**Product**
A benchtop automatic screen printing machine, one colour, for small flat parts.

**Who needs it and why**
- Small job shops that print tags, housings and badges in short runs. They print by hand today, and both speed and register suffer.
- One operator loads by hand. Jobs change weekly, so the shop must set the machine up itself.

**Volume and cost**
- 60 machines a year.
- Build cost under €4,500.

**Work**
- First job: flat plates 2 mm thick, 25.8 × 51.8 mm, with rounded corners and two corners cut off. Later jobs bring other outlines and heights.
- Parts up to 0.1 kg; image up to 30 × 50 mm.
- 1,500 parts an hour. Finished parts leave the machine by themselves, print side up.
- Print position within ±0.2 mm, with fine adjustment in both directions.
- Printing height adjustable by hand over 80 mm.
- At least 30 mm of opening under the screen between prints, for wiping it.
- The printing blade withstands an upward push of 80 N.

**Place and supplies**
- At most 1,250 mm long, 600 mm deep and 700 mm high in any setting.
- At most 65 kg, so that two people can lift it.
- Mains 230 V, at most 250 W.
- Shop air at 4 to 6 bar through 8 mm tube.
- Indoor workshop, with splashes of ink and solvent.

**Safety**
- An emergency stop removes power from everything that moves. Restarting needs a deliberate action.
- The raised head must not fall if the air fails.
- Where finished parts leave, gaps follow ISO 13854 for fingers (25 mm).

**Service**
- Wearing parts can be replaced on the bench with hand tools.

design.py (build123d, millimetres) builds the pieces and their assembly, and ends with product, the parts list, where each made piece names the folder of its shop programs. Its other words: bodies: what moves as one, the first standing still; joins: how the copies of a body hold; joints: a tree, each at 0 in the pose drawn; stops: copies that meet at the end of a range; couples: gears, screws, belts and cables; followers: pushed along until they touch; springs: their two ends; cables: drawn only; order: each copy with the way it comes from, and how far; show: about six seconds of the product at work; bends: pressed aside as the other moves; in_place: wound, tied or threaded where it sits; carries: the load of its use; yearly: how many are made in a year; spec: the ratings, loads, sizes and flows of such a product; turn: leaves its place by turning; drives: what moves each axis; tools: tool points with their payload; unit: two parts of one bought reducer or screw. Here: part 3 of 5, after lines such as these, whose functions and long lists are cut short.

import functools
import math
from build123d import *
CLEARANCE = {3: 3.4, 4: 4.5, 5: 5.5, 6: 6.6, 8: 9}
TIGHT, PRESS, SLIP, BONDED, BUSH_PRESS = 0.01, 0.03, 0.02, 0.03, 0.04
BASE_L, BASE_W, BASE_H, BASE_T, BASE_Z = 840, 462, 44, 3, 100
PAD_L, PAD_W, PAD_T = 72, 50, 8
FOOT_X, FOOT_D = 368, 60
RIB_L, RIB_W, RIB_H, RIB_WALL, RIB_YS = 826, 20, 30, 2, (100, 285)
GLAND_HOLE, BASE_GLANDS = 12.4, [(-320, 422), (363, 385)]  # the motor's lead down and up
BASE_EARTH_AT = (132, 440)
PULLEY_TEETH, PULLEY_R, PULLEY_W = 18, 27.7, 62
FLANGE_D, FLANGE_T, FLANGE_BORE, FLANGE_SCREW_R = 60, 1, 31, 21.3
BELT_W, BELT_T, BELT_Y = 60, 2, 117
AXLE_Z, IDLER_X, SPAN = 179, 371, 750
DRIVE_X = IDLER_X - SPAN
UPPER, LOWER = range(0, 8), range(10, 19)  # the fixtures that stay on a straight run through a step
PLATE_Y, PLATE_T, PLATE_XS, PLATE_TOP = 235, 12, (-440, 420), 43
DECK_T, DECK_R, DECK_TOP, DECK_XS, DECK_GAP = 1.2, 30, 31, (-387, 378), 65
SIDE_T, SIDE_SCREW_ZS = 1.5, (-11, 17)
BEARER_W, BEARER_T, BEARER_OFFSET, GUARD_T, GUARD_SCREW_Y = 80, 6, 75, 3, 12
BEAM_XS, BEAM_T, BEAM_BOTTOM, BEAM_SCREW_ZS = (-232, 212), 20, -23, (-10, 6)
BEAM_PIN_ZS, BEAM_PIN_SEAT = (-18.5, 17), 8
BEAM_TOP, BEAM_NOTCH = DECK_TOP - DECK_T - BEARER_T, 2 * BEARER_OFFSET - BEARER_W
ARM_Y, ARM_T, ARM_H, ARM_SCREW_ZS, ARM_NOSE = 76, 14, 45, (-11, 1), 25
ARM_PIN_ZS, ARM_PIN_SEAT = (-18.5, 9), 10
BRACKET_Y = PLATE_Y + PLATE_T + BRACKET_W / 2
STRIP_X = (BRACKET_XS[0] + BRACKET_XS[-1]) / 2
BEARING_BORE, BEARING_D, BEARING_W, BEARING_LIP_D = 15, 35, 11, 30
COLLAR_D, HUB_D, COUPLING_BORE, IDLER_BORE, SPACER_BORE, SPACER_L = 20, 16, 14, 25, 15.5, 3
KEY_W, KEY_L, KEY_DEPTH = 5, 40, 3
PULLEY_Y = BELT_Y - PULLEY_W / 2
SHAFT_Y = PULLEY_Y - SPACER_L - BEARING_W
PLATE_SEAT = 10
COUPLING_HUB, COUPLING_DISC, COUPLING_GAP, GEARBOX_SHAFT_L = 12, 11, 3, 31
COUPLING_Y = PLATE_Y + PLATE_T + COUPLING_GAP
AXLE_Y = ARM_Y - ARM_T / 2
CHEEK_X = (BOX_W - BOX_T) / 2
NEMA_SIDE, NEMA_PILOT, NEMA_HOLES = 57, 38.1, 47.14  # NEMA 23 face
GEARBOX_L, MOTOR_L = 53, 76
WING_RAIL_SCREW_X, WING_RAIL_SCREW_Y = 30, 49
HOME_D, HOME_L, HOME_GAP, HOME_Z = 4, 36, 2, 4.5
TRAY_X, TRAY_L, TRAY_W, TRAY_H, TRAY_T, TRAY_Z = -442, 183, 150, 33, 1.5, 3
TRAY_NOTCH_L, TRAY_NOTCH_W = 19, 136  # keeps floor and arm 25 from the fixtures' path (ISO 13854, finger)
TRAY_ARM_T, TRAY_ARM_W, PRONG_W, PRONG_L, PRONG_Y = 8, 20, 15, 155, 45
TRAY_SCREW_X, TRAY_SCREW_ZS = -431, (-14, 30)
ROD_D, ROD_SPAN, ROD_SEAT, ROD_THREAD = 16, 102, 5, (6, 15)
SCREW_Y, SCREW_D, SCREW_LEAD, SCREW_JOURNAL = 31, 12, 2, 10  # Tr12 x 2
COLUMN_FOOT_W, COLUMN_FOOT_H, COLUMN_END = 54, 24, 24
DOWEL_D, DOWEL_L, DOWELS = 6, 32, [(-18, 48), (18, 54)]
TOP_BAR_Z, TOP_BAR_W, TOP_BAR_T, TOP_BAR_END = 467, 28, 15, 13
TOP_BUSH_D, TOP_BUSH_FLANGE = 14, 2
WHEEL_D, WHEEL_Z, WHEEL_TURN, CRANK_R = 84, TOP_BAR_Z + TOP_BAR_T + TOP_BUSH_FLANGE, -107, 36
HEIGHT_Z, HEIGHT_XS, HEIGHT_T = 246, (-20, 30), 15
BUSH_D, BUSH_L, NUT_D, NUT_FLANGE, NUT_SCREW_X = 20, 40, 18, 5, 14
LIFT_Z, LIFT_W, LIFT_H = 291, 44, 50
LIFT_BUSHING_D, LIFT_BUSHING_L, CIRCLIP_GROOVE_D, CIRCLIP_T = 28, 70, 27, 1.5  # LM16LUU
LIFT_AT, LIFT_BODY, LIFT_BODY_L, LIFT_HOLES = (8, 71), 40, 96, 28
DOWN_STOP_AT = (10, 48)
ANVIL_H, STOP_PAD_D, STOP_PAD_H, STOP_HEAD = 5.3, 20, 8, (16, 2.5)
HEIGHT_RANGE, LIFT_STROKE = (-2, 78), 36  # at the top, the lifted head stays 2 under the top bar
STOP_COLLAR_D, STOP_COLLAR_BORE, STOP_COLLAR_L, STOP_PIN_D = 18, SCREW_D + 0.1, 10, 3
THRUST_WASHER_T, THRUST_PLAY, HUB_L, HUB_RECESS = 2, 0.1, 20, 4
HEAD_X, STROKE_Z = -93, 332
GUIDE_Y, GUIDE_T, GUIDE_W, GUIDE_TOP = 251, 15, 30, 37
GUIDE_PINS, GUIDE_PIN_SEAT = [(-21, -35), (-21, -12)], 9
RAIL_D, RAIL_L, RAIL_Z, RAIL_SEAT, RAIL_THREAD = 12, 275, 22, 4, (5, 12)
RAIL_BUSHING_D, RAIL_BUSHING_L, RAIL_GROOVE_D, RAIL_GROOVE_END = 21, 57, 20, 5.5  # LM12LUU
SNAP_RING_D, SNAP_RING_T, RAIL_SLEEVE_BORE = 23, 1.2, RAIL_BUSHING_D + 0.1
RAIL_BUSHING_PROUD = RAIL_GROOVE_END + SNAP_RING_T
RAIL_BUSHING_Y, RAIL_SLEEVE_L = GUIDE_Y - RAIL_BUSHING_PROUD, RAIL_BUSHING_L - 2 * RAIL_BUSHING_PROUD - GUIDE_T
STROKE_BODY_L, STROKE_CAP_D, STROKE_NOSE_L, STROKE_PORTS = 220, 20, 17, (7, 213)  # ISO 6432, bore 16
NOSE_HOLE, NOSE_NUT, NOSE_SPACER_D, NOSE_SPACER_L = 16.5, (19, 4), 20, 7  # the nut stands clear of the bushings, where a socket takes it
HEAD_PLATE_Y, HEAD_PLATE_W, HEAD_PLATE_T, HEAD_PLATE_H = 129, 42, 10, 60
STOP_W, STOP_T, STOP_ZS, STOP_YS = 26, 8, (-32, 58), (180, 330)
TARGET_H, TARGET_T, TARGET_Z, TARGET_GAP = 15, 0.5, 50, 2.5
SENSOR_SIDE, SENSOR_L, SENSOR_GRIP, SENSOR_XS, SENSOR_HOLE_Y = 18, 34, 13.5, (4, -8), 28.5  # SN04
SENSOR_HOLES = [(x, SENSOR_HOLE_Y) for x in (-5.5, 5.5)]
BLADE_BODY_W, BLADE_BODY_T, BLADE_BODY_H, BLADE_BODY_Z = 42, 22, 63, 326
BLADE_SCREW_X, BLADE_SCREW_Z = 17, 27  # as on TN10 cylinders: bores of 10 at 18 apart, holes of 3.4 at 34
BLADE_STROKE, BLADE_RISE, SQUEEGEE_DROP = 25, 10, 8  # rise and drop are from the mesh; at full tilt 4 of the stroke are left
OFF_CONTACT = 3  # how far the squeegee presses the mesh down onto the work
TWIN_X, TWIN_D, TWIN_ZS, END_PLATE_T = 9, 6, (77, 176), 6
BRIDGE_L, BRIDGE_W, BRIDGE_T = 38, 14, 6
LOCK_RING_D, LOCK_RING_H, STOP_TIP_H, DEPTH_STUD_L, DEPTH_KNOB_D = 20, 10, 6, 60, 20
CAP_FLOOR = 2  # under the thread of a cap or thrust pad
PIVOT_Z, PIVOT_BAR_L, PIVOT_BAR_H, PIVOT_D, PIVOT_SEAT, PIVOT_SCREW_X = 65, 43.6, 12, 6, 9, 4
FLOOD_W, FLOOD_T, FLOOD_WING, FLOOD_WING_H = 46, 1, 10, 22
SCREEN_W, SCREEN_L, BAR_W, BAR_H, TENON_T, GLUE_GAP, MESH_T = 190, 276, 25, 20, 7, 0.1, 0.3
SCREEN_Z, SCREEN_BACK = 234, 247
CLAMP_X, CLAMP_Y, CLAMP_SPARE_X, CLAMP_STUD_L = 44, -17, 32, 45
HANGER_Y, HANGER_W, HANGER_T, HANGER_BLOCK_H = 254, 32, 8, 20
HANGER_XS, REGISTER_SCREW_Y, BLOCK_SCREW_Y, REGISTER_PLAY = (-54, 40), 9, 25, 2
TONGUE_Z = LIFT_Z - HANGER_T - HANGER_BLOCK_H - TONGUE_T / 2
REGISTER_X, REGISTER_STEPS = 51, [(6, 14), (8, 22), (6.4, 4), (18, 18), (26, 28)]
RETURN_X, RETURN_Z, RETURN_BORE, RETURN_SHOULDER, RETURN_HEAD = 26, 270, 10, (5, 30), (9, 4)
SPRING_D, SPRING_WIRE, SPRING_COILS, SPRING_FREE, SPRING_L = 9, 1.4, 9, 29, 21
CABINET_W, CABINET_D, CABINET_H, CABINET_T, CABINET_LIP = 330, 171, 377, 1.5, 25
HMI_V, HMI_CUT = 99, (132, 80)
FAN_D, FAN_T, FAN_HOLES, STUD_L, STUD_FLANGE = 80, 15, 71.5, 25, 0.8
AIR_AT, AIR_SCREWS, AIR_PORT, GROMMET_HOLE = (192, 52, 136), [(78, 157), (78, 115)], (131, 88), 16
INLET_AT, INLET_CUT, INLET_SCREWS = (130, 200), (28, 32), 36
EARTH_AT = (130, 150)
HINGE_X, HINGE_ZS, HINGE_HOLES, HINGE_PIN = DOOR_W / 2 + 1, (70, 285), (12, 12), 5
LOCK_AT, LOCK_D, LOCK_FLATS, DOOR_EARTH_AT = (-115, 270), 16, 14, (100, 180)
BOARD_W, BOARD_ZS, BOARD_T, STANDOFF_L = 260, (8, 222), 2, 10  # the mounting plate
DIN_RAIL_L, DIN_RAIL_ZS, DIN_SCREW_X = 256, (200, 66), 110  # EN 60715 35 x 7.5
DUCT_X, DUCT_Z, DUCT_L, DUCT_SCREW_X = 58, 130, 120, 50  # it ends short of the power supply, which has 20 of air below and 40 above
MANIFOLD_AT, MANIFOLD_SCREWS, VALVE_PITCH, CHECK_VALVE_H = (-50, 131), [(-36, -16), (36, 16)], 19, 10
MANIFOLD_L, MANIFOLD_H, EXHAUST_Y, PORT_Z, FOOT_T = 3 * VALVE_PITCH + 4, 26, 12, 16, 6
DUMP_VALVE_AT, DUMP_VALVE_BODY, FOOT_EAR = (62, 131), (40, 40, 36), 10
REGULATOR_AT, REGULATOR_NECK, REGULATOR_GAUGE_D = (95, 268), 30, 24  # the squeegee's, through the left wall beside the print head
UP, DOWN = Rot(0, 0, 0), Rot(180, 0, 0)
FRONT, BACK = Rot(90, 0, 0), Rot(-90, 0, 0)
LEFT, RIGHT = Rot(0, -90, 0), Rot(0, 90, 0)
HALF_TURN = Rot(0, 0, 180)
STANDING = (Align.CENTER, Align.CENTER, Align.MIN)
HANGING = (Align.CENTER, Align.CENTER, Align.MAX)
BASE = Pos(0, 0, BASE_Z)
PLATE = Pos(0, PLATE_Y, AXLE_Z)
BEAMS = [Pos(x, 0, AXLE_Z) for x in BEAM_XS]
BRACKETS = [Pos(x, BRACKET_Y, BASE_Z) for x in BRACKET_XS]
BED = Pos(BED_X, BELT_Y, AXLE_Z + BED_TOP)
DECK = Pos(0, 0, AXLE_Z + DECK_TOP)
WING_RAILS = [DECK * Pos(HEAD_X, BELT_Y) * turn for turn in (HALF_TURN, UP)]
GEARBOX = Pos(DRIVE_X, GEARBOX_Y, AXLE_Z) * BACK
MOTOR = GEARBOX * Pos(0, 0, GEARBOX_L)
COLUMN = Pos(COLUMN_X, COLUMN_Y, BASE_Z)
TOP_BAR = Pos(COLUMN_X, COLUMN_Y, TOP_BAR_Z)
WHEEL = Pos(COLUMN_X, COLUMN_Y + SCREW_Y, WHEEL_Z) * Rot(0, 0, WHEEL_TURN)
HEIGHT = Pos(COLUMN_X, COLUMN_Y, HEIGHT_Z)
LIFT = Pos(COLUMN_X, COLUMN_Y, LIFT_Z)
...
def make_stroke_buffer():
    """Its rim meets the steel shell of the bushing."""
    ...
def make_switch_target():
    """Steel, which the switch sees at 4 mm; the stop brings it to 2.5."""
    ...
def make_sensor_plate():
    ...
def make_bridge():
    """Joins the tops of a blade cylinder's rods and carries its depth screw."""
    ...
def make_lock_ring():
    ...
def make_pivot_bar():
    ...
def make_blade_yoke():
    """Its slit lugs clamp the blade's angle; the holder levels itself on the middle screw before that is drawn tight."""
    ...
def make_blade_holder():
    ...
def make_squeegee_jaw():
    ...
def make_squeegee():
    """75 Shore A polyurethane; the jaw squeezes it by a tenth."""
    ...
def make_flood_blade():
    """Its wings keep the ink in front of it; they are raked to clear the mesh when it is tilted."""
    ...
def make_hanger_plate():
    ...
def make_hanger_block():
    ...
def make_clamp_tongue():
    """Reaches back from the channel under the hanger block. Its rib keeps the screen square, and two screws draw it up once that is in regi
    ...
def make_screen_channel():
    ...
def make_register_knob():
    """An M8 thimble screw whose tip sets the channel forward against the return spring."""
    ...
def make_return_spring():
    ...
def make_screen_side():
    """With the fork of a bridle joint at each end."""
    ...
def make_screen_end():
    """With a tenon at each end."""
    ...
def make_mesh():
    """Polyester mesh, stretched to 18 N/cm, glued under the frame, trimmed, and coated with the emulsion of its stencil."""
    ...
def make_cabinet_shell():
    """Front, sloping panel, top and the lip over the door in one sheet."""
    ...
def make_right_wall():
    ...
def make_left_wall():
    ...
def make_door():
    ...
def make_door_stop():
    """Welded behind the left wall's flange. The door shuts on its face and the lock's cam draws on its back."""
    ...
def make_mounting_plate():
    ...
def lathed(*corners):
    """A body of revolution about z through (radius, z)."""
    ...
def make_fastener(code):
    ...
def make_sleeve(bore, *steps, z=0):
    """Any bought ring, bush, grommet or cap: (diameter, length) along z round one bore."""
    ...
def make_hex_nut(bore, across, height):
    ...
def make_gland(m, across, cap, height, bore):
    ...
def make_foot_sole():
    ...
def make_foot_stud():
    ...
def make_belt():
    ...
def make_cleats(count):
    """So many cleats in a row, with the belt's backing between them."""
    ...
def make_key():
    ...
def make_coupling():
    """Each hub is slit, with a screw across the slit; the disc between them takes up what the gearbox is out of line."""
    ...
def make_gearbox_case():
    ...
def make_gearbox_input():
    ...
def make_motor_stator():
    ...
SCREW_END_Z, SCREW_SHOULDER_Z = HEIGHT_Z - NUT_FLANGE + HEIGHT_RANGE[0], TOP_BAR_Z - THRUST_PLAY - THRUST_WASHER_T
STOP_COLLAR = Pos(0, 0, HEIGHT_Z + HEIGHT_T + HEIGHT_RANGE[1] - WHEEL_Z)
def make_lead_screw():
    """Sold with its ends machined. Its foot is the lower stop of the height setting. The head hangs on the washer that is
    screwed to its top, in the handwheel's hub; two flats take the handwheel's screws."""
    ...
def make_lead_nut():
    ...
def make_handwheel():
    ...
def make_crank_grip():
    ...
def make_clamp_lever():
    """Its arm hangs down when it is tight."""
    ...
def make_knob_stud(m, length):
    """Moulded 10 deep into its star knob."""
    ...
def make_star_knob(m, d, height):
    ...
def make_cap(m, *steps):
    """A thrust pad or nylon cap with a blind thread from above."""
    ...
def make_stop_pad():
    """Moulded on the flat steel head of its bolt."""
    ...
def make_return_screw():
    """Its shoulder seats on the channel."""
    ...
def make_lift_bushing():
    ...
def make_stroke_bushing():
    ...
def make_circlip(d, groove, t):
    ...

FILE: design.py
def make_lift_cylinder():
    with BuildPart() as body:
        Box(LIFT_BODY, LIFT_BODY, LIFT_BODY_L, align=HANGING)
        chamfer(body.edges().filter_by(Axis.Z), 3)
        with PolarLocations(LIFT_BODY / 2, 4), Locations((0, -9)):  # grooves for reed switches
            Box(8, 4, LIFT_BODY_L, align=HANGING, mode=Mode.SUBTRACT)
        drill([UP], 10.1, LIFT_BODY_L - 10)
        drill(facing(UP, *square(LIFT_HOLES)), 5, 14)
        drill(LIFT_PORTS, 5, 5)
    return body.part


def make_reed_switch():
    with BuildPart() as switch:
        Box(4, 4, 20)
    return switch.part


def make_stroke_cylinder():
    with BuildPart() as body:
        stack([(16, STROKE_NOSE_L), (STROKE_CAP_D, 14), (17.5, STROKE_BODY_L - 28), (STROKE_CAP_D, 14), (16, STROKE_NOSE_L)], -STROKE_NOSE_L)
        with Locations(*STROKE_PORT_SPOTS):
            Box(12, 12, 3, align=STANDING, mode=Mode.SUBTRACT)
        drill([Pos(0, 0, -STROKE_NOSE_L) * DOWN], 6.1, STROKE_BODY_L - 10)
        drill(STROKE_PORT_SPOTS, 5, 4.6)
    return body.part


def make_proximity_switch():
    with BuildPart() as switch:
        block(both(SENSOR_SIDE / 2), (0, SENSOR_L), (0, SENSOR_SIDE))
        chamfer(switch.edges().filter_by(Axis.Y).group_by(Axis.Z)[-1], 1)
        block(both(SENSOR_SIDE / 2), (SENSOR_HOLE_Y - 4, SENSOR_HOLE_Y + 4), (SENSOR_GRIP, SENSOR_SIDE), Mode.SUBTRACT)
        drill(facing(DOWN, *SENSOR_HOLES), 3.2, SENSOR_SIDE)
    return switch.part


PISTON_Z = 114  # over the blade's edge


def make_blade_cylinder():
    x, y = BLADE_BODY_W / 2, BLADE_BODY_T / 2
    room = SCREEN_Z + PISTON_Z - BLADE_BODY_Z
    with BuildPart() as body:
        Box(BLADE_BODY_W, BLADE_BODY_T, BLADE_BODY_H, align=STANDING)
        chamfer(body.edges().filter_by(Axis.Z), 1.5)
        with Locations((0, -y), (x, -4), (x, 4)):  # switch grooves
            Box(3, 3, BLADE_BODY_H, align=STANDING, mode=Mode.SUBTRACT)
        drill(facing(DOWN, *[(a, 0) for a in both(TWIN_X)]), TWIN_D + 0.06, BLADE_BODY_H)
        block(both(TWIN_X), both(2.1), (room + BLADE_RISE - BLADE_STROKE, room + 10 + BLADE_RISE), Mode.SUBTRACT)
        drill(BLADE_BODY_HOLES, CLEARANCE[3], BLADE_BODY_T)
        drill(BLADE_PORT_SPOTS, 5, 5)
        drill(facing(RIGHT, (x, 0, BLADE_SCREW_Z + 4)), 4, 1)  # the plug of the passage between the bores
    return body.part


TWIN_TOPS = facing(UP, *[(x, 0, TWIN_ZS[1]) for x in both(TWIN_X)])
END_PLATE_HOLES = facing(DOWN, *[(x, 0, TWIN_ZS[0] - END_PLATE_T) for x in both(PIVOT_SCREW_X)])


def make_blade_rods():
    with BuildPart() as rods:
        for top in TWIN_TOPS:  # each rod, and the screw that holds the end plate on it
            stack([(TWIN_D, TWIN_ZS[1] - TWIN_ZS[0]), (3, END_PLATE_T - 3), (5.5, 2.8)], at=top * DOWN)
        block(both(TWIN_X), both(2), (PISTON_Z, PISTON_Z + 10))
        drill(TWIN_TOPS, 3, 8)
    return rods.part


def make_blade_end_plate():
    with BuildPart() as plate:
        block(both(BLADE_BODY_W / 2), both(9), (TWIN_ZS[0] - END_PLATE_T, TWIN_ZS[0]))
        drill(END_PLATE_HOLES, 3, END_PLATE_T)
        rod_screws = facing(DOWN, *[(x, 0, TWIN_ZS[0] - END_PLATE_T) for x in both(TWIN_X)])
        drill(rod_screws, 3, END_PLATE_T)
        drill(rod_screws, 5.6, 3)
    return plate.part


THROTTLE_OUTLET = Pos(17, 0, 9) * RIGHT


def make_throttle():
    with BuildPart() as throttle:
        stack([(5, 4), (8, 3), (10, 12)], -4)
        boss(sunk([THROTTLE_OUTLET], 17), 9, 17)
    return throttle.part


def make_throttle_screw():
    with BuildPart() as screw:
        stack([(7, 1.5)], 15)
        block(both(0.4), both(4), (15.7, 17), Mode.SUBTRACT)
    return screw.part


Y_MOUTHS = [Pos(0, 0, 30), *facing(DOWN, (-5, 0, 0), (5, 0, 0))]


def make_y_fitting():
    with BuildPart() as fitting:
        slot(Pos(0, 0, 16), 10, 9.5, 16, Mode.ADD)
        stack([(9.5, 14)], 16)
    return fitting.part


# ================================================================ Bought units: cabinet
HMI_BACK = facing(DOWN, *[(x, 0, -30) for x in both(56)])


def make_touch_screen():
    with BuildPart() as panel:
        with BuildSketch():
            RectangleRounded(146, 88, 3)
        extrude(amount=6)
        chamfer(panel.edges().group_by(Axis.Z)[-1], 1.5)
        with BuildSketch(Plane.XY.offset(6)):  # the seat of the front foil
            RectangleRounded(130, 76, 2)
        extrude(amount=-0.4, mode=Mode.SUBTRACT)
        block(both(51), both(30), (5, 6), Mode.SUBTRACT)
        drill(facing(UP, *[(x, 33.5, 6) for x in (37, 43, 49)]), 2, 1)  # status lamps
        block(both(HMI_CUT[0] / 2 - 0.5), both(HMI_CUT[1] / 2 - 0.5), (-30, 0))
        drill(HMI_BACK, 3, 8)
    return panel.part


def make_touch_glass():
    with BuildPart() as glass:
        block(both(95 / 2), both(54 / 2), (5, 5.6))
    return glass.part


def make_panel_clip():
    with BuildPart() as clip:
        prism(Plane.XZ.offset(-8), [(51, -32), (70, -32), (70, -CABINET_T), (67, -CABINET_T), (67, -30), (51, -30)], 16)
        drill(sunk(HMI_BACK[1:], -2), CLEARANCE[3], 2)
    return clip.part


def make_button_bezel():
    with BuildPart() as bezel:
        lathed((0, -16), (11, -16), (11, 0), (14, 0), (14, 4), (13, 5), (13, 10), (12, 11), (10.5, 11), (10.5, 7), (0, 7))
    return bezel.part


def make_mushroom():
    with BuildPart() as head:
        lathed((0, 7), (10, 7), (10, 17), (17.5, 17), (18, 23), (15, 27), (9, 30), (8, 30), (8, 26), (0, 26))
    return head.part


def make_key_barrel():
    with BuildPart() as barrel:
        stack([(16, 4.5), (10, 1)], 26)
        block(both(1), both(4), (28, 32), Mode.SUBTRACT)
    return barrel.part


def make_contact_block():
    with BuildPart() as contacts:
        block(both(15), both(17), (-48, -CABINET_T))
        drill([UP], 22, 18)
    return contacts.part


def make_din_rail():
    half = [(13.5, 0), (13.5, 6.5), (17.5, 6.5), (17.5, 7.5), (12.5, 7.5), (12.5, 1)]
    with BuildPart() as rail:
        prism(Plane.YZ.offset(-DIN_RAIL_L / 2), [(y, z) for z, y in half] + [(y, -z) for z, y in half[::-1]], DIN_RAIL_L)
        drill(facing(FRONT, *[(x, 0, 0) for x in both(DIN_SCREW_X)]), CLEARANCE[4], 1)
    return rail.part


def make_wire_duct():
    with BuildPart() as duct:
        block(both(DUCT_L / 2), (0, 30), both(10))
        block(both(DUCT_L / 2), (1, 30), both(9), Mode.SUBTRACT)
        with Locations((0, 20, 0)), GridLocations(20, 0, DUCT_L // 20 - 1, 1):
            Box(6, 20, 20, mode=Mode.SUBTRACT)
        drill(facing(FRONT, *[(x, 0, 0) for x in both(DUCT_SCREW_X)]), CLEARANCE[4], 1)
    return duct.part


# On the rails: rail, x, width, height, depth at the terminals, depth at the nose
MODULES = {
    "Breaker": (0, -110, 36, 82, 50, 72),
    "Contactor": (0, -69, 45, 76, 62, 84),
    "PLC": (0, 4, 100, 90, 44, 62),
    "Fuse block": (0, 67, 24, 60, 40, 56),
    "Terminal block": (0, 104, 48, 48, 36, 44),
    "Power supply": (1, -62, 105, 90, 40, 58),
    "Stepper driver": (1, 57, 118, 76, 30, 42),
}
TERMINAL_PITCH = 8
PLUS_WAYS, ZERO_WAYS = (1, 2), (3, 4, 5)  # each group of the terminal block is joined by a plug-in bridge; way 6 is the earth terminal


def on_rail(name):
    rail, x = MODULES[name][:2]
    return BOARD * Pos(x, 0, DIN_RAIL_ZS[rail])


def make_module(name):
    """A unit that clips over the lips of a top-hat rail, with a row of terminals on each shoulder."""
    width, height, shoulder, depth = MODULES[name][2:]
    with BuildPart() as unit:
        block(both(width / 2), (4.5, shoulder), both(height / 2))
        block(both(width / 2), (shoulder, depth), both(height / 2 - 16))
        block(both(width / 2), (6.5, 7.5), both(17.5), Mode.SUBTRACT)
        block(both(width / 2), (4.5, 6.5), both(16.9), Mode.SUBTRACT)
        with Locations(Pos(0, shoulder, 0) * BACK), GridLocations(TERMINAL_PITCH, height - 14, int(width // TERMINAL_PITCH), 2):
            Box(5, 5, 2, mode=Mode.SUBTRACT)
    return unit.part


def make_terminal_bridge(ways):
    width, *_, depth = MODULES["Terminal block"][2:]
    with BuildPart() as bridge:
        block((TERMINAL_PITCH * (ways[0] - 1) + 1 - width / 2, TERMINAL_PITCH * ways[-1] - 1 - width / 2), (depth, depth + 3), both(2))
    return bridge.part


def make_fan():
    with BuildPart() as fan:
        with BuildSketch():
            RectangleRounded(FAN_D, FAN_D, 4)
            Circle(FAN_D / 2 - 2, mode=Mode.SUBTRACT)
            Circle(16)
            with PolarLocations(26, 7):
                Rectangle(25, 9)
            with GridLocations(FAN_HOLES, FAN_HOLES, 2, 2):
                Circle(CLEARANCE[4] / 2, mode=Mode.SUBTRACT)
        extrude(amount=FAN_T)
    return fan.part


INLET_HOLES = facing(UP, *[(0, y, 3) for y in both(INLET_SCREWS / 2)])


def make_mains_inlet():
    with BuildPart() as inlet:
        with BuildSketch():
            RectangleRounded(INLET_CUT[1] + 3, INLET_SCREWS + 9, 5)
        extrude(amount=3)
        with BuildSketch():
            RectangleRounded(INLET_CUT[1] - 0.6, INLET_CUT[0] - 0.6, 2)
        extrude(amount=-20)
        block(both(8), both(12), (-13, 3), Mode.SUBTRACT)
        drill(INLET_HOLES, CLEARANCE[3], 3)
    return inlet.part


INLET_TAG_YS, BOOT_ZS, BOOT_T = (-8, 0, 8), (-8, -30), 2  # live, earth, neutral


def make_inlet_boot():
    """Stretched over the inlet's body, it covers the tags that stay live with the breaker off."""
    inside = [side - 2.2 for side in INLET_CUT[::-1]]
    with BuildPart() as boot:
        with BuildSketch(Plane.XY.offset(BOOT_ZS[0])):
            RectangleRounded(*[side + 2 * BOOT_T for side in inside], 2 + BOOT_T)
        extrude(amount=BOOT_ZS[1] - BOOT_ZS[0])
        with BuildSketch(Plane.XY.offset(BOOT_ZS[0])):
            RectangleRounded(*inside, 2)
        extrude(amount=BOOT_ZS[1] - BOOT_ZS[0] + BOOT_T, mode=Mode.SUBTRACT)
        drill(facing(DOWN, *[(0, y, BOOT_ZS[1]) for y in INLET_TAG_YS]), 3, BOOT_T)
    return boot.part


def make_frame_leaf():
    with BuildPart() as leaf:
        block((0, 19), (0, 4), both(20))
        boss([Pos(0, HINGE_PIN, -20)], 9, 40)
        block(both(5), (0, 10), both(8), Mode.SUBTRACT)
        boss([Pos(0, HINGE_PIN, -20)], 4, 40)
        drill(sunk(FRAME_LEAF_HOLES, -4), CLEARANCE[4], 4)
    return leaf.part


def make_door_leaf():
    with BuildPart() as leaf:
        block((-19, -5), (0, 4), both(20))
        block((-5, 0), (0.5, 4), both(7.9))
        boss([Pos(0, HINGE_PIN, -7.9)], 9, 15.8)
        drill([Pos(0, HINGE_PIN, 8)], 4.1, 16)
        drill(sunk(DOOR_LEAF_HOLES, -4), CLEARANCE[4], 4)
    return leaf.part


def make_lock_barrel():
    with BuildPart() as barrel:
        stack([(LOCK_D, 14)], -14)
        block(both(LOCK_FLATS / 2), both(LOCK_D), (-14, 0), Mode.INTERSECT)
        stack([(22, 4)])
        Hole(5)
    return barrel.part


def make_lock_cam():
    """Its tongue reaches behind the door stop."""
    with BuildPart() as cam:
        stack([(9.9, 19)], -15)
        block((-29, 8), both(8), (-17, -14.1))
        block((-29, -23), both(8), (-15, -2 * CABINET_T))
        block(both(1), both(5), (2, 4), Mode.SUBTRACT)
    return cam.part


EARTH_LUG_T = 0.8
EARTH_LUG_END = Pos(15, 0, EARTH_LUG_T / 2) * RIGHT


def make_earth_lug():
    with BuildPart() as lug:
        stack([(8, EARTH_LUG_T)])
        block((0, 8), both(1.5), (0, EARTH_LUG_T))
        Hole(4.3 / 2)
        boss(sunk([EARTH_LUG_END], 8), 4, 8)
    return lug.part


G18, PORT_DEPTH = 9.7, 7  # G1/8 ports


def make_manifold():
    """Both exhaust galleries open downward."""
    with BuildPart() as manifold:
        block(both(MANIFOLD_L / 2 + FOOT_EAR), both(22), (0, FOOT_T))
        block(both(MANIFOLD_L / 2), both(22), (0, MANIFOLD_H))
        drill([MANIFOLD_IN, MANIFOLD_END, *MANIFOLD_EXHAUSTS], G18, PORT_DEPTH)
        drill(sunk(MANIFOLD_HOLES, -FOOT_T), CLEARANCE[4], FOOT_T)
    return manifold.part


def make_air_fitting(thread, body):
    with BuildPart() as fitting:
        stack([(thread, 5), body], -5)
        hexagon(UP, body[0], 5)
    return fitting.part


VALVE_PORTS, COIL_YS = facing(UP, (0, -14, 39), (0, 2, 39)), (25, -41)


def make_valve(coils):
    with BuildPart() as valve:
        block(both(9), (-30, 14), (0, 27))
        for y in COIL_YS[:coils]:
            block(both(8), (y - 11, y + 11), (2, 32))
        boss(sunk(VALVE_PORTS, 12), 10, 12)
    return valve.part


def make_check_valve():
    """Lies under the lift's valve and keeps the head up when the air is lost."""
    with BuildPart() as plate:
        block(both(9), both(22), (0, CHECK_VALVE_H))
    return plate.part


def make_air_block(body, holes, ports, port, *steps):
    """An in-line pneumatic unit on a foot, with steps for its knob or coil."""
    width, depth, height = body
    with BuildPart() as unit:
        block(both(width / 2), both(depth / 2 + FOOT_EAR), (0, FOOT_T))
        Box(*body, align=STANDING)
        stack(steps, height)
        drill(ports, port, PORT_DEPTH)
        drill(sunk(holes, -FOOT_T), CLEARANCE[4], FOOT_T)
    return unit.part


REGULATOR_PORTS = facing(BACK, *[(x, 17, -18) for x in both(8)])


def make_squeegee_regulator():
    """Its neck passes the wall and ends in a gauge for 0 to 6 bar. Its origin is on the wall's outer face."""
    with BuildPart() as regulator:
        block(both(17), both(17), (-30, -CABINET_T))
        stack([(REGULATOR_NECK, 10 + CABINET_T), (REGULATOR_GAUGE_D, 21)], -CABINET_T)
        add(dial(REGULATOR_GAUGE_D, 31, 7))
        drill(REGULATOR_PORTS, 5, PORT_DEPTH)
    return regulator.part

def make_regulator_knob():
    """It turns round the gauge."""
    with BuildPart() as knob:
        stack([(REGULATOR_NECK - 1, 24)], 10)
        with Locations((0, 0, 16)), PolarLocations(REGULATOR_NECK / 2, 12):
            Cylinder(1.5, 18, align=STANDING, mode=Mode.SUBTRACT)
        drill([Pos(0, 0, 34)], REGULATOR_GAUGE_D, 24)
    return knob.part


def dial(d, z, ticks):
    """A gauge's face with its ticks over three quarters of a turn, and its hand."""
    with BuildPart() as face:
        stack([(d, 1)], z)
        with Locations((0, 0, z + 1)), PolarLocations(d / 2 - 3.5, ticks, 45, 270, endpoint=True):
            Box(4, 0.8, 0.8, mode=Mode.SUBTRACT)
        prism(Plane(Pos(0, 0, z + 1) * Rot(0, 0, 45)), [(-4, -1.2), (d / 2 - 4.5, -0.3), (d / 2 - 4.5, 0.3), (-4, 1.2)], 0.6)
    return face.part


# The air unit's origin is on the filter-regulator's axis, level with its G1/4 ports.
AIR_SIDE, OILER_Y, AIR_BORE = 36, 48, 6
AIR_WALL = CABINET_W / 2 - AIR_AT[0]
AIR_IN, AIR_OUT = Pos(0, -AIR_SIDE / 2, 0) * FRONT, Pos(0, OILER_Y + AIR_SIDE / 2, 0) * BACK
GAUGE = Pos(AIR_SIDE / 2 + 8, 0, 2) * RIGHT


def make_air_body():
    with BuildPart() as body:
        for z, side, radius in ((-16, AIR_SIDE - 3, 7), (-7, AIR_SIDE, 4)):
            with BuildSketch(Plane.XY.offset(z)):
                with Locations((0, 0), (0, OILER_Y)):
                    RectangleRounded(side, side, radius)
            extrude(amount=14 - z)
        block((AIR_WALL, 14), (AIR_SIDE / 2, OILER_Y - AIR_SIDE / 2), both(12))
        block((AIR_WALL, AIR_WALL + 2), (14, 38), both(27))
        boss([Pos(0, OILER_Y, 14)], 20, 8)
        boss([Pos(12, OILER_Y - 12, 14)], 9, 7)  # oil plug
        drill([Pos(12, OILER_Y - 12, 21)], 4, 3)
        boss(facing(UP, *square(28, 14)), 5, 9)  # the bonnet's screws
        with Locations(*square(28, 23)), PolarLocations(0, 2, angular_range=180):
            Box(3.5, 0.8, 2, mode=Mode.SUBTRACT)
        hexagon(GAUGE * DOWN, 12, 8)
        drill(within(Pos(*AIR_AT).inverse(), sunk(AIR_HOLES, -2)), CLEARANCE[4], 2)
        drill([AIR_IN, AIR_OUT], 13.2, 10)
        drill([AIR_IN, AIR_OUT], AIR_BORE, OILER_Y)
    return body.part


def make_air_knob():
    with BuildPart() as knob:
        with BuildSketch(Plane.XY.offset(14)):
            RectangleRounded(AIR_SIDE, AIR_SIDE, 4)
        extrude(amount=8)
        drill(facing(DOWN, *square(28, 14)), 5, 8)
        lathed((0, 22), (17, 22), (17, 28), (13, 29), (13, 33), (14.5, 33), (13.5, 60), (12, 62), (9, 62), (8, 61), (0, 61))
        with Locations((0, 0, 36)), PolarLocations(15, 10):
            Cylinder(2, 30, align=STANDING, mode=Mode.SUBTRACT)
    return knob.part


def make_air_bowl():
    with BuildPart() as bowl:
        lathed((14, -16), (16, -16), (16, -50), (12, -60), (4, -64), (0, -64), (0, -61), (11, -58), (14, -50))
    return bowl.part


def make_gauge_bezel():
    with BuildPart() as bezel:
        lathed((0, 13), (18.5, 13), (18.5, 20), (17.5, 21), (16.5, 21), (16.5, 19), (0, 19))
    return bezel.part


def make_gauge_dial():
    """0 to 10 bar."""
    return dial(33, 19, 11)


def make_sleeve_valve():
    with BuildPart() as valve:
        stack([(13.2, 8), (18, 5), (23, 8), (21, 3), (23, 8), (21, 3), (23, 6), (18, 4)], -8)
        drill([Pos(0, 0, 37)], 13.2, 10)
        Hole(AIR_BORE / 2)
    return valve.part


ELBOW_MOUTH = Pos(17, 0, 13) * RIGHT


def make_air_elbow():
    with BuildPart() as elbow:
        stack([(13.2, 8), (16, 5), (15, 16)], -8)
        boss(sunk([ELBOW_MOUTH], 17), 14, 17)
        drill([Pos(0, 0, -8) * DOWN], AIR_BORE + 1, 25)
        drill([ELBOW_MOUTH], AIR_BORE, 17)
    return elbow.part


# ================================================================ Fasteners: standard, and the place of each copy
def bored(spots, m):
    """The floors of counterbores."""
    return sunk(spots, m + 0.4)


FEET = [Pos(x, y) * (HALF_TURN if x < 0 else UP) for x in both(FOOT_X) for y in (PAD_W / 2, BASE_W - PAD_W / 2)]
PAD_Z = BASE_Z - BASE_H
BRIDGES = within(BLADES, [Pos(0, 0, TWIN_ZS[1])])
PIVOTS = within(BLADES, [Pos(0, 0, PIVOT_Z)])
RAIL_Y = HEAD_PLATE_Y + HEAD_PLATE_T - RAIL_SEAT
RAIL_ENDS = facing(BACK, *[(HEAD_X, RAIL_Y + RAIL_L, STROKE_Z + z) for z in (RAIL_Z, -RAIL_Z)])
IDLER_FACES = within(on_axle(IDLER_X, PULLEY_Y), PULLEY_FACES)
STOP_TIP_ZS = [BLADE_BODY_Z + BLADE_BODY_H - SCREEN_Z + depth for depth in (OFF_CONTACT, 0)]
DEPTH_CAPS = [blade * Pos(0, 0, z) for blade, z in zip(BLADES, STOP_TIP_ZS)]
DEPTH_KNOBS, CLAMP_KNOBS = sunk(DEPTH_CAPS, -CAP_FLOOR - DEPTH_STUD_L), sunk(CLAMPS, -CAP_FLOOR - CLAMP_STUD_L)


def behind_sheet(spots, t=CABINET_T):
    """Where the nuts of these holes lie on the sheet's other face."""
    return within(sunk(spots, t), [DOWN])


# Wall, door and base each have an earth stud: a toothed washer and a nut on bare metal, then the lugs under a lock nut.
EARTHS = [CABINET * Pos(-CABINET_W / 2, *EARTH_AT) * LEFT, DOOR * Pos(DOOR_EARTH_AT[0], 0, DOOR_EARTH_AT[1]) * BACK,
          Pos(*BASE_EARTH_AT, BASE_Z - BASE_T) * DOWN]
EARTH_SEATS = behind_sheet(EARTHS[:2]) + behind_sheet(EARTHS[2:], BASE_T)
EARTH_LUG_Z, EARTH_LUG_TURNS = 3.7, [(0, 45, 90), (90,), (-90,)]
EARTH_LUGS = [spot * Pos(0, 0, EARTH_LUG_Z + k * EARTH_LUG_T) * Rot(0, 0, turn) for spot, turns in zip(EARTH_SEATS, EARTH_LUG_TURNS)
              for k, turn in enumerate(turns)]

FASTENERS = {
    "Foot nut": ("ISO4035 M12", within(FEET, [Pos(0, 0, PAD_Z - PAD_T) * DOWN])),
    "Foot weld nut": ("DIN929 M12", sunk(FEET, -PAD_Z)),
    "Cabinet weld nut": ("DIN929 M5", behind_sheet(within(CABINET, CABINET_HOLES), CABINET_T + BASE_T)),
    "Valve weld nut": ("DIN929 M4", behind_sheet(VALVE_FLOOR_HOLES, BASE_T)),
    "Bracket screw": ("ISO4762 M6x20", within(BRACKETS, bored(BRACKET_HOLES, 6))),
    "Plate screw": ("ISO4762 M6x25", within(PLATE, PLATE_BRACKET_HOLES)),
    "Beam screw": ("ISO4762 M8x30", within(PLATE, PLATE_BEAM_HOLES)),
    "Beam dowel": ("ISO2338 4x16", within(PLATE, sunk(PLATE_PIN_HOLES, PLATE_T + BEAM_PIN_SEAT))),
    "Arm dowel": ("ISO2338 4x35", [beam * spot for beam, spots in zip(BEAMS, BEAM_ARM_PINS) for spot in sunk(spots, BEAM_T + ARM_PIN_SEAT)]),
    "Guide dowel": ("ISO2338 4x24", within(GUIDE, sunk(GUIDE_PIN_HOLES, GUIDE_T + GUIDE_PIN_SEAT))),
    "Wing rail screw": ("ISO4762 M4x12", within(WING_RAILS, bored(WING_RAIL_HOLES, 4))),
    "Home sensor screw": ("ISO4026 M3x3", [WING_RAILS[1] * Pos(0, WING_RAIL_SCREW_Y, HOME_Z + HOME_D / 2 + 3)]),
    "Bed screw": ("ISO4762 M5x25", within(BED, bored(BED_HOLES, 5))),
    "Wear strip screw": ("ISO10642 M3x10", within(BED, WEAR_HOLES)),
    "Drive arm screw": ("ISO4762 M6x35", within(BEAMS[0], facing(RIGHT, *[(BEAM_T / 2, ARM_Y, z) for z in ARM_SCREW_ZS]))),
    "Idler arm screw": ("ISO4762 M6x35", within(BEAMS[1], facing(LEFT, *[(-BEAM_T / 2, ARM_Y, z) for z in ARM_SCREW_ZS]))),
    "Rear jack screw": ("ISO4762 M6x60", within(PLATE, sunk(PLATE_JACK_HOLE, -1.6))),
    "Front jack screw": ("ISO4762 M6x35", facing(RIGHT, (IDLER_X + ARM_NOSE, ARM_Y, AXLE_Z))),
    "Flange screw": ("ISO7380 M3x6", within(IDLER_FACES, sunk(FLANGE_HOLES, -FLANGE_T))),
    "Cheek screw": ("ISO4762 M5x16", within(PLATE, bored(PLATE_CHEEK_HOLES, 5))),
    "Motor plate screw": ("ISO4762 M5x20", within(GEARBOX, BOX_HOLES)),
    "Gearbox screw": ("ISO4762 M5x12", within(GEARBOX, bored(GEARBOX_HOLES, 5))),
    "Motor screw": ("ISO4762 M4x12", within(MOTOR, facing(UP, *square(NEMA_HOLES, 5)))),
    "Fixture screw": ("ISO4762 M3x12", within(FIXTURES, bored(NEST_HOLES, 3))),
    "Deck screw": ("ISO7380 M4x14", within(BEAMS, sunk(BEAM_DECK_HOLES, -BEARER_T - DECK_T))),
    "Guard screw": ("ISO7380 M4x10", within(BEAMS, sunk(BEAM_GUARD_HOLES, -GUARD_T))),
    "Side screw": ("ISO7380 M5x8", within(BEAMS, sunk(BEAM_SIDE_HOLES, -SIDE_T))),
    "Tray screw": ("ISO4762 M5x16", within(PLATE, sunk(PLATE_TRAY_HOLES[:1], -TRAY_ARM_T) + bored(PLATE_TRAY_HOLES[1:], 5))),
    "Column dowel": ("ISO2338 6x32", within(COLUMN, sunk(facing(UP, *DOWELS), DOWEL_L - COLUMN_FOOT_H))),
    "Column screw": ("ISO4762 M8x30", within(COLUMN, bored(COLUMN_HOLES, 8))),
    "Foot clamp screw": ("ISO4762 M6x35", within(COLUMN, bored(FOOT_CLAMP_HOLES, 6))),
    "Top bar screw": ("ISO4762 M6x16", within(TOP_BAR, bored(sunk(ROD_AXES, -TOP_BAR_T), 6))),
    "Hub screw": ("ISO4762 M5x10", within(WHEEL, sunk(HUB_HOLES, -1.5))),
    "Wheel end screw": ("ISO7380 M5x10", [WHEEL * Pos(0, 0, HUB_L + 1.2)]),
    "Lead nut screw": ("ISO4762 M4x16", within(HEIGHT, sunk(NUT_HOLES, -NUT_FLANGE))),
    "Lift cylinder screw": ("ISO4762 M5x20", within(HEIGHT, bored(LIFT_CYLINDER_HOLES, 5))),
    "Anvil screw": ("ISO4017 M8x12", [HEIGHT * Pos(*DOWN_STOP_AT, HEIGHT_T)]),
    "Lift rod nut": ("ISO4035 M8", [LIFT * Pos(*LIFT_AT, -4)]),
    "Down stop nut": ("ISO4035 M6", [LIFT * Pos(*DOWN_STOP_AT, -3)]),
    "Guide screw": ("ISO4762 M6x20", within(GUIDE, bored(GUIDE_HOLES, 6))),
    "Sensor plate screw": ("ISO10642 M3x8", within(SENSOR_PLATE, SENSOR_PLATE_HOLES)),
    "Sensor screw": ("ISO4762 M3x16", within(SENSOR_PLATE, sunk(SENSOR_SCREW_HOLES, -SENSOR_GRIP))),
    "Hanger screw": ("ISO10642 M5x16", within(HANGER, HANGER_HOLES)),
    "Hanger block screw": ("ISO7380 M5x16", within(HANGER, HANGER_BLOCK_HOLES)),
    "Register screw": ("ISO7380 M5x35", within(HANGER, REGISTER_HOLES)),
    "Channel screw": ("ISO7380 M4x16", within(CHANNEL, CHANNEL_HOLES)),
    "Clamp nut": ("CLINCH M6", within(CHANNEL, CLAMP_NUT_HOLES)),
    "Traverse rod screw": ("ISO10642 M5x16", within(HEAD_PLATE, RAIL_AXES)),
    "Rod end screw": ("ISO7380 M5x10", sunk(RAIL_ENDS, -1.2)),
    "Stroke rod nut": ("ISO4035 M6", [HEAD_PLATE * Pos(0, HEAD_PLATE_T + 3, 0) * FRONT]),
    "Stop screw": ("ISO4762 M4x25", within(STOPS, STOP_HOLE)),
    "Blade cylinder screw": ("ISO4762 M3x50", within(BLADE_BODIES[0], BLADE_BODY_HOLES)),
    "Bridge screw": ("ISO10642 M3x12", within(BRIDGES, BRIDGE_HOLES)),
    "Pivot bar screw": ("ISO4762 M3x14", within(PIVOTS, bored(PIVOT_BAR_HOLES, 3))),
    "Pivot pin": ("ISO2338 6x20", within(PIVOTS, sunk(PIVOT_SEATS, PIVOT_SEAT))),
    "Lug screw": ("ISO4762 M4x12", within(YOKES, LUG_HOLES)),
    "Level screw": ("ISO4762 M4x12", within(YOKES, LEVEL_HOLE)),
    "Jaw screw": ("ISO4762 M4x12", within(BLADES[0], JAW_FACE_HOLES)),
    "Flood blade screw": ("ISO4762 M4x8", within(HOLDERS[1], sunk(JAW_HOLES, -FLOOD_T))),
    "Cabinet screw": ("ISO7380 M5x10", within(CABINET, CABINET_HOLES)),
    "Mounting plate screw": ("ISO7380 M4x8", within(BOARD, BOARD_HOLES)),
    "Rail screw": ("ISO7380 M4x6", within(BOARD, sunk(DIN_HOLES, -1))),
    "Rail nut": ("CLINCH M4", behind_sheet(within(BOARD, DIN_HOLES), BOARD_T)),
    "Fan nut": ("ISO10511 M4", within(FAN, facing(UP, *square(FAN_HOLES, FAN_T)))),
    "Valve screw": ("ISO4762 M4x14", sunk(VALVE_FLOOR_HOLES, -FOOT_T)),
    "Panel clip screw": ("ISO4762 M3x8", within(HMI, sunk(HMI_BACK, -2))),
    "Inlet screw": ("ISO7380 M3x8", within(INLET, INLET_HOLES)),
    "Inlet nut": ("ISO4032 M3", behind_sheet(within(INLET, sunk(INLET_HOLES, 3)))),
    "Earth screw": ("ISO7380 M4x14", EARTHS),
    "Earth nut": ("ISO4032 M4", sunk(EARTH_SEATS, -0.5)),
    "Earth lock nut": ("ISO10511 M4", [spot * Pos(0, 0, EARTH_LUG_Z + len(turns) * EARTH_LUG_T)
                                       for spot, turns in zip(EARTH_SEATS, EARTH_LUG_TURNS)]),
    "Air unit screw": ("ISO7380 M4x8", within(CABINET, sunk(AIR_HOLES, -2))),
    "Air unit nut": ("ISO4032 M4", behind_sheet(within(CABINET, AIR_HOLES))),
    "Frame leaf screw": ("ISO7380 M4x10", within(HINGES, sunk(FRAME_LEAF_HOLES, -4))),
    "Frame leaf nut": ("DIN929 M4", behind_sheet(within(HINGES, FRAME_LEAF_HOLES))),
    "Door leaf screw": ("ISO7380 M4x10", within(HINGES, sunk(DOOR_LEAF_HOLES, -4))),
    "Door leaf nut": ("ISO4032 M4", behind_sheet(within(HINGES, DOOR_LEAF_HOLES))),
}


def fitted(name):
    code, spots = FASTENERS[name]
    return [spot * make_fastener(code) for spot in spots]


def placed(piece, spots):
    return [spot * piece for spot in spots]


BEARINGS = [on_axle(DRIVE_X, SHAFT_Y), on_axle(DRIVE_X, PLATE_Y + PLATE_SEAT - BEARING_W), on_axle(IDLER_X, PULLEY_Y),
            on_axle(IDLER_X, PULLEY_Y + PULLEY_W - BEARING_W)]
TURNING = (8, 9, 19, 20)  # the fixtures that run onto or off a pulley in the next step
THROTTLES = within(LIFT_CYLINDER, LIFT_PORTS) + within(STROKE_CYLINDER, STROKE_PORT_SPOTS) + within(BLADE_BODIES, BLADE_PORT_SPOTS)
KNURLED, SLOTTED = (2, 3, 5, 6, 7, 8), (1, 4)  # the throttles' needles
Y_FITTINGS = [Pos(HEAD_X - 32, 90, 424) * Rot(42, 0, 0), Pos(HEAD_X - 32, 102, 434) * Rot(36, 0, 0)]
REEDS = [LIFT_CYLINDER * Pos(-9, 2 - LIFT_BODY / 2, z) for z in (-22, -22 - LIFT_STROKE)]
VALVES = [MANIFOLD * Pos(k * VALVE_PITCH, 0, MANIFOLD_H + z) for k, z in ((-1, CHECK_VALVE_H), (0, 0), (1, 0))]  # lift, stroke, blades
ELBOWS = [AIR * AIR_IN * Pos(0, 0, 37) * Rot(0, 0, 40), AIR * AIR_OUT * Rot(0, 0, 90)]
STANDOFFS = within(BOARD, sunk(BOARD_HOLES, BOARD_T + STANDOFF_L))
GLANDS = [Pos(*at, BASE_Z) for at in BASE_GLANDS]
TRAY = Pos(TRAY_X, BELT_Y, AXLE_Z + TRAY_Z)
TRAY_ARM = TRAY * Pos(-TRAY_NOTCH_L, 0)
HOME = WING_RAILS[1] * HOME_HOLE * Pos(0, 0, -HOME_GAP) * DOWN
STROKE_ROD_L = 226
RAIL_BUSHINGS = facing(BACK, *[(HEAD_X, RAIL_BUSHING_Y, STROKE_Z + z) for z in (RAIL_Z, -RAIL_Z)])
SNAP_RINGS = within(RAIL_BUSHINGS, [Pos(0, 0, z) for z in (RAIL_GROOVE_END, RAIL_BUSHING_L - RAIL_BUSHING_PROUD)])
STOP_PAD_Z = HEIGHT_Z + HEIGHT_T + ANVIL_H - LIFT_Z
STOP_HEAD_Z = STOP_PAD_Z + STOP_PAD_H - STOP_HEAD[1]
REGISTER = HANGER * Pos(REGISTER_X, -REGISTER_PLAY, -HANGER_T - HANGER_BLOCK_H / 2)
RETURN = Pos(HEAD_X + RETURN_X, HANGER_Y - REGISTER_PLAY, RETURN_Z) * BACK
SPRING_ENDS = [RETURN * Pos(0, 0, RETURN_SHOULDER[1] - z) for z in (SPRING_L, 0)]
MAIN_FITTINGS = within(DUMP_VALVE, DUMP_VALVE_PORTS) + [MANIFOLD * MANIFOLD_IN]
SMALL_FITTINGS = within(LIFT_REGULATOR, LIFT_REGULATOR_PORTS) + within(REGULATOR, REGULATOR_PORTS)

if __name__ == "__main__":
    assembly = Compound(children=[
        BASE * make_base(),  # Base-1
        *placed(make_foot_pad(), sunk(FEET, -PAD_Z)),  # Foot pad
        *placed(make_base_rib(), [Pos(0, y, BASE_Z - BASE_T - RIB_H / 2) for y in RIB_YS]),  # Base rib
        Pos(STRIP_X, BRACKET_Y, BASE_Z - BASE_T) * make_tapped_strip(),  # Tapped strip-1
        COLUMN * Pos(0, 0, -BASE_T) * make_column_pad(),  # Column pad-1
        *placed(make_foot_sole(), FEET),  # Foot sole
        *placed(make_foot_stud(), FEET),  # Foot stud
        *placed(make_gland(12, 15, 16.8, 22, 5.5), GLANDS),  # Base gland
        *placed(make_hex_nut(12, 15, 4), behind_sheet(GLANDS, BASE_T)),  # Base gland nut

        *placed(make_bracket(), BRACKETS),  # Bracket
        PLATE * make_back_plate(),  # Back plate-1
        PLATE * PLATE_JACK_HOLE[0] * make_sleeve(6.4, (12, 1.6)),  # Jack washer-1
        *placed(make_cross_beam(), BEAMS),  # Cross beam
        BED * make_belt_bed(),  # Belt bed-1
        BED * make_wear_strip(),  # Wear strip-1
        Pos(DRIVE_X, ARM_Y, AXLE_Z) * make_drive_arm(),  # Drive arm-1
        Pos(IDLER_X, ARM_Y, AXLE_Z) * make_idler_arm(),  # Idler arm-1
        on_axle(DRIVE_X, SHAFT_Y) * make_drive_shaft(),  # Drive shaft-1
        on_axle(DRIVE_X, SHAFT_Y) * Pos(HUB_D / 2 - KEY_DEPTH, 0, KEY_Z) * RIGHT * make_key(),  # Key-1
        on_axle(DRIVE_X, PULLEY_Y) * make_drive_pulley(),  # Drive pulley-1
        Pos(IDLER_X, AXLE_Y, AXLE_Z) * BACK * make_idler_axle(),  # Idler axle-1
        on_axle(IDLER_X, PULLEY_Y) * make_idler_pulley(),  # Idler pulley-1
        *placed(make_idler_flange(), IDLER_FACES),  # Idler flange
        *placed(make_spacer(), [on_axle(x, PULLEY_Y - SPACER_L) for x in (DRIVE_X, IDLER_X)]),  # Spacer
        *placed(make_sleeve(BEARING_BORE, (21.4, BEARING_W)), BEARINGS),  # Bearing inner
        *placed(make_sleeve(21.9, (BEARING_D, BEARING_W)), BEARINGS),  # Bearing outer
        *placed(make_motor_cheek(), [PLATE * Pos(DRIVE_X + x, PLATE_T, 0) for x in both(CHEEK_X)]),  # Motor cheek
        GEARBOX * make_motor_plate(),  # Motor plate-1
        Pos(DRIVE_X, COUPLING_Y, AXLE_Z) * BACK * make_coupling(),  # Coupling-1
        GEARBOX * make_gearbox_case(),  # Gearbox case-1
        GEARBOX * make_sleeve(0, (COUPLING_BORE, 41.1), (36, 14.9), z=-GEARBOX_SHAFT_L),  # Gearbox output-1
        GEARBOX * make_gearbox_input(),  # Gearbox input-1
        MOTOR * make_motor_stator(),  # Motor stator-1
        MOTOR * make_sleeve(0, (8, 33.1), (35, MOTOR_L - 24.2), (8, 7), z=-21),  # Motor rotor-1
        BELT * make_belt(),  # Belt-1
        CLEATS[UPPER[0]] * make_cleats(len(UPPER)),  # Belt upper run-1
        CLEATS[LOWER[0]] * make_cleats(len(LOWER)),  # Belt lower run-1
        *placed(make_cleats(1), [CLEATS[k] for k in TURNING]),  # Belt cleat
        *placed(make_fixture(), FIXTURES),  # Fixture
        *placed(make_deck_bearer(), within(Pos(0, BELT_Y, AXLE_Z + BEAM_TOP + BEARER_T / 2), [DOWN, UP])),  # Deck bearer
        *placed(make_nip_guard(), [Pos(0, BELT_Y + y, AXLE_Z + BEAM_BOTTOM) for y in both(BEARER_OFFSET)]),  # Nip guard
        DECK * make_front_deck(),  # Front deck-1
        DECK * make_rear_deck(),  # Rear deck-1
        DECK * make_side_plate(),  # Side plate-1
        *placed(make_wing_rail(), WING_RAILS),  # Wing rail
        HOME * make_sleeve(0, (HOME_D, HOME_L)),  # Home sensor-1
        TRAY * make_tray(),  # Tray-1
        *placed(make_tray_prong(), [TRAY_ARM * Pos(0, y) for y in both(PRONG_Y)]),  # Tray prong
        TRAY_ARM * Pos(0, 0, -TRAY_ARM_T) * make_tray_arm(),  # Tray arm-1
        PLATE * Pos(TRAY_SCREW_X, PLATE_T, 0) * make_tray_bracket(),  # Tray bracket-1

        COLUMN * make_column_foot(),  # Column foot-1
        *placed(make_column_rod(), within(COLUMN, ROD_AXES)),  # Column rod
        TOP_BAR * make_top_bar(),  # Top bar-1
        WHEEL * make_sleeve(SCREW_JOURNAL + 0.05, (TOP_BUSH_D + BUSH_PRESS, 8), (22, TOP_BUSH_FLANGE), z=-8 - TOP_BUSH_FLANGE),  # Thrust bush-1
        WHEEL * make_lead_screw(),  # Lead screw-1
        WHEEL * STOP_COLLAR * make_stop_collar(),  # Stop collar-1

        WHEEL * STOP_COLLAR * STOP_PIN_HOLE * make_sleeve(1.8, (STOP_PIN_D, STOP_COLLAR_D), z=-STOP_COLLAR_D),  # Stop collar pin-1
        WHEEL * Pos(0, 0, SCREW_SHOULDER_Z - WHEEL_Z) * make_sleeve(10.5, (20, THRUST_WASHER_T)),  # Thrust washer-1
        WHEEL * make_handwheel(),  # Handwheel-1
        WHEEL * Pos(0, 0, HUB_L) * make_sleeve(5.3, (15, 1.2)),  # Wheel end washer-1
        WHEEL * Pos(CRANK_R, 0, 40) * make_crank_grip(),  # Crank grip-1
        WHEEL * Pos(CRANK_R, 0, 86) * make_sleeve(0, (16, 3), (10, 3)),  # Crank bolt-1
        HEIGHT * make_height_plate(),  # Height plate-1
        HEIGHT * Pos(0, SCREW_Y, 0) * make_lead_nut(),  # Lead nut-1
        HEIGHT * make_sleeve(ROD_D + 0.05, (BUSH_D + BUSH_PRESS, BUSH_L), z=HEIGHT_T - BUSH_L),  # Height bush-1
        HEIGHT * HEIGHT_CLAMP_HOLE[0] * make_clamp_lever(),  # Clamp lever-1
        HEIGHT * Pos(0, ROD_SPAN, HEIGHT_T) * make_lift_buffer(),  # Lift buffer-1
        LIFT_CYLINDER * make_lift_cylinder(),  # Lift cylinder-1
        LIFT * Pos(*LIFT_AT) * make_sleeve(0, (10, 92), (8, 22), z=-100),  # Lift piston-1
        *placed(make_reed_switch(), REEDS),  # Reed switch
        LIFT * make_lift_block(),  # Lift block-1
        *placed(make_lift_bushing(), within(LIFT, ROD_AXES)),  # Lift bushing
        *placed(make_circlip(33, CIRCLIP_GROOVE_D, CIRCLIP_T), within(within(LIFT, ROD_AXES), [Pos(0, 0, LIFT_H), DOWN])),  # Circlip
        LIFT * Pos(*DOWN_STOP_AT) * make_sleeve(0, STOP_HEAD, (6, 30), z=STOP_HEAD_Z),  # Down stop stud-1
        LIFT * Pos(*DOWN_STOP_AT, STOP_PAD_Z) * make_stop_pad(),  # Down stop pad-1

        GUIDE * make_guide_block(),  # Guide block-1
        *placed(make_stroke_bushing(), RAIL_BUSHINGS),  # Stroke bushing
        *placed(make_circlip(SNAP_RING_D, RAIL_GROOVE_D, SNAP_RING_T), SNAP_RINGS),  # Snap ring
        *placed(make_bushing_sleeve(), sunk(RAIL_BUSHINGS, -RAIL_BUSHING_PROUD - GUIDE_T)),  # Bushing sleeve
        STROKE_CYLINDER * make_stroke_cylinder(),  # Stroke cylinder-1
        HEAD_PLATE * BACK * make_sleeve(0, (6, STROKE_ROD_L), z=1),  # Stroke piston-1
        GUIDE * FRONT * make_nose_spacer(),  # Nose spacer-1
        GUIDE * FRONT * Pos(0, 0, NOSE_SPACER_L) * make_hex_nut(16, *NOSE_NUT),  # Nose nut-1
        SENSOR_PLATE * make_sensor_plate(),  # Sensor plate-1
        *placed(make_proximity_switch(), within(SENSOR_PLATE, SENSORS)),  # Proximity switch
        *placed(make_traverse_rod(), sunk(RAIL_ENDS, RAIL_L)),  # Traverse rod
        *placed(make_sleeve(5.3, (15, 1.2)), RAIL_ENDS),  # Rod end washer
        HEAD_PLATE * make_head_plate(),  # Head plate-1
        STOPS[0] * make_front_stop(),  # Front stop-1
        STOPS[1] * make_rear_stop(),  # Rear stop-1
        *placed(make_stroke_buffer(), [STOPS[0] * Pos(0, STOP_T, RAIL_Z) * BACK, STOPS[1] * RAIL_AXES[0]]),  # Stroke buffer
        *placed(make_switch_target(), [STOPS[0] * Pos(0, STOP_T, TARGET_Z) * BACK, STOPS[1] * Pos(0, 0, TARGET_Z) * FRONT]),  # Switch target

        *placed(make_blade_cylinder(), BLADE_BODIES),  # Blade cylinder
        *placed(make_blade_rods(), BLADES),  # Blade rods
        *placed(make_blade_end_plate(), BLADES),  # Blade end plate
        *placed(make_bridge(), BRIDGES),  # Bridge
        *placed(make_lock_ring(), sunk(BRIDGES, -BRIDGE_T)),  # Lock ring
        *placed(make_star_knob(5, DEPTH_KNOB_D, 18), DEPTH_KNOBS),  # Depth knob
        *placed(make_knob_stud(5, DEPTH_STUD_L), DEPTH_KNOBS),  # Depth stud
        *placed(make_cap(5, (9, STOP_TIP_H)), DEPTH_CAPS),  # Depth cap
        *placed(make_pivot_bar(), PIVOTS),  # Pivot bar
        *placed(make_blade_yoke(), YOKES),  # Blade yoke
        *placed(make_blade_holder(), HOLDERS),  # Blade holder
        BLADES[0] * make_squeegee(),  # Squeegee-1
        BLADES[0] * make_squeegee_jaw(),  # Squeegee jaw-1
        HOLDERS[1] * make_flood_blade(),  # Flood blade-1
        *placed(make_throttle(), THROTTLES),  # Throttle
        *placed(make_sleeve(0, (7, 3), (3, 4), (7, 4), z=15), [THROTTLES[n - 1] for n in KNURLED]),  # Throttle needle
        *placed(make_throttle_screw(), [THROTTLES[n - 1] for n in SLOTTED]),  # Throttle screw
        *placed(make_sleeve(4.2, (10, 2.5)), within(THROTTLES, [THROTTLE_OUTLET])),  # Throttle collar
        *placed(make_y_fitting(), Y_FITTINGS),  # Y fitting
        *placed(make_sleeve(4.2, (9, 2.5)), within(Y_FITTINGS, Y_MOUTHS)),  # Y collar

        HANGER * make_hanger_plate(),  # Hanger plate-1
        HANGER * Pos(0, 0, -HANGER_T) * make_hanger_block(),  # Hanger block-1
        REGISTER * BACK * make_register_knob(),  # Register knob-1
        SPRING_ENDS[0] * make_return_spring(),  # Return spring-1
        RETURN * make_return_screw(),  # Return screw-1
        Pos(HEAD_X, HANGER_Y - REGISTER_PLAY, TONGUE_Z) * make_clamp_tongue(),  # Clamp tongue-1
        CHANNEL * make_screen_channel(),  # Screen channel-1
        *placed(make_cap(6, (18, 3), (11, 5)), CLAMPS),  # Clamp pad
        *placed(make_star_knob(6, 30, 20), CLAMP_KNOBS),  # Clamp knob
        *placed(make_knob_stud(6, CLAMP_STUD_L), CLAMP_KNOBS),  # Clamp stud
        *placed(make_screen_side(), [SCREEN * Pos(x, 0, BAR_H / 2) * Rot(0, 0, 90) for x in both((SCREEN_W - BAR_W) / 2)]),  # Screen side
        *placed(make_screen_end(), [SCREEN * Pos(0, y, BAR_H / 2) for y in both((SCREEN_L - BAR_W) / 2)]),  # Screen end
        SCREEN * make_mesh(),  # Mesh-1

        CABINET * make_cabinet_shell(),  # Cabinet shell-1
        CABINET * Pos(-CABINET_W / 2, 0) * make_left_wall(),  # Left wall-1
        CABINET * Pos(CABINET_W / 2, 0) * make_right_wall(),  # Right wall-1
        *placed(make_sleeve(4, (8, STANDOFF_L)), STANDOFFS),  # Weld standoff
        *placed(make_sleeve(0, (5.5, STUD_FLANGE), (4, STUD_L - STUD_FLANGE), z=-STUD_FLANGE), within(FAN, facing(UP, *square(FAN_HOLES)))),  # Weld stud
        DOOR * make_door_stop(),  # Door stop-1
        DOOR * make_door(),  # Door-1
        *placed(make_frame_leaf(), HINGES),  # Frame leaf
        *placed(make_door_leaf(), HINGES),  # Door leaf
        LOCK * make_lock_barrel(),  # Lock barrel-1
        LOCK * make_lock_cam(),  # Lock cam-1
        LOCK * Pos(0, 0, -CABINET_T) * DOWN * make_hex_nut(16, 20, 4),  # Lock nut-1
        HMI * make_touch_screen(),  # Touch screen-1
        HMI * make_touch_glass(),  # Touch glass-1
        *placed(make_panel_clip(), [HMI * HALF_TURN, HMI]),  # Panel clip
        *placed(make_button_bezel(), [POWER_ON, START, POWER_OFF, STOP, EMERGENCY]),  # Button bezel
        *placed(make_sleeve(0, (20.4, 5), z=7), [POWER_ON, START]),  # Green button
        POWER_OFF * make_sleeve(0, (20.4, 5), z=7),  # Red button-1
        STOP * make_sleeve(0, (20.4, 5), z=7),  # Yellow button-1
        EMERGENCY * make_mushroom(),  # Emergency stop-1
        EMERGENCY * make_key_barrel(),  # Key barrel-1
        *placed(make_contact_block(), [POWER_ON, START, POWER_OFF, STOP, EMERGENCY]),  # Contact block
        BOARD * make_mounting_plate(),  # Mounting plate-1
        *placed(make_din_rail(), [BOARD * Pos(0, 0, z) for z in DIN_RAIL_ZS]),  # DIN rail
        BOARD * Pos(DUCT_X, 0, DUCT_Z) * make_wire_duct(),  # Wire duct-1
        on_rail("Breaker") * make_module("Breaker"),  # Breaker-1
        on_rail("Contactor") * make_module("Contactor"),  # Contactor-1
        on_rail("PLC") * make_module("PLC"),  # PLC-1
        on_rail("Terminal block") * make_module("Terminal block"),  # Terminal block-1
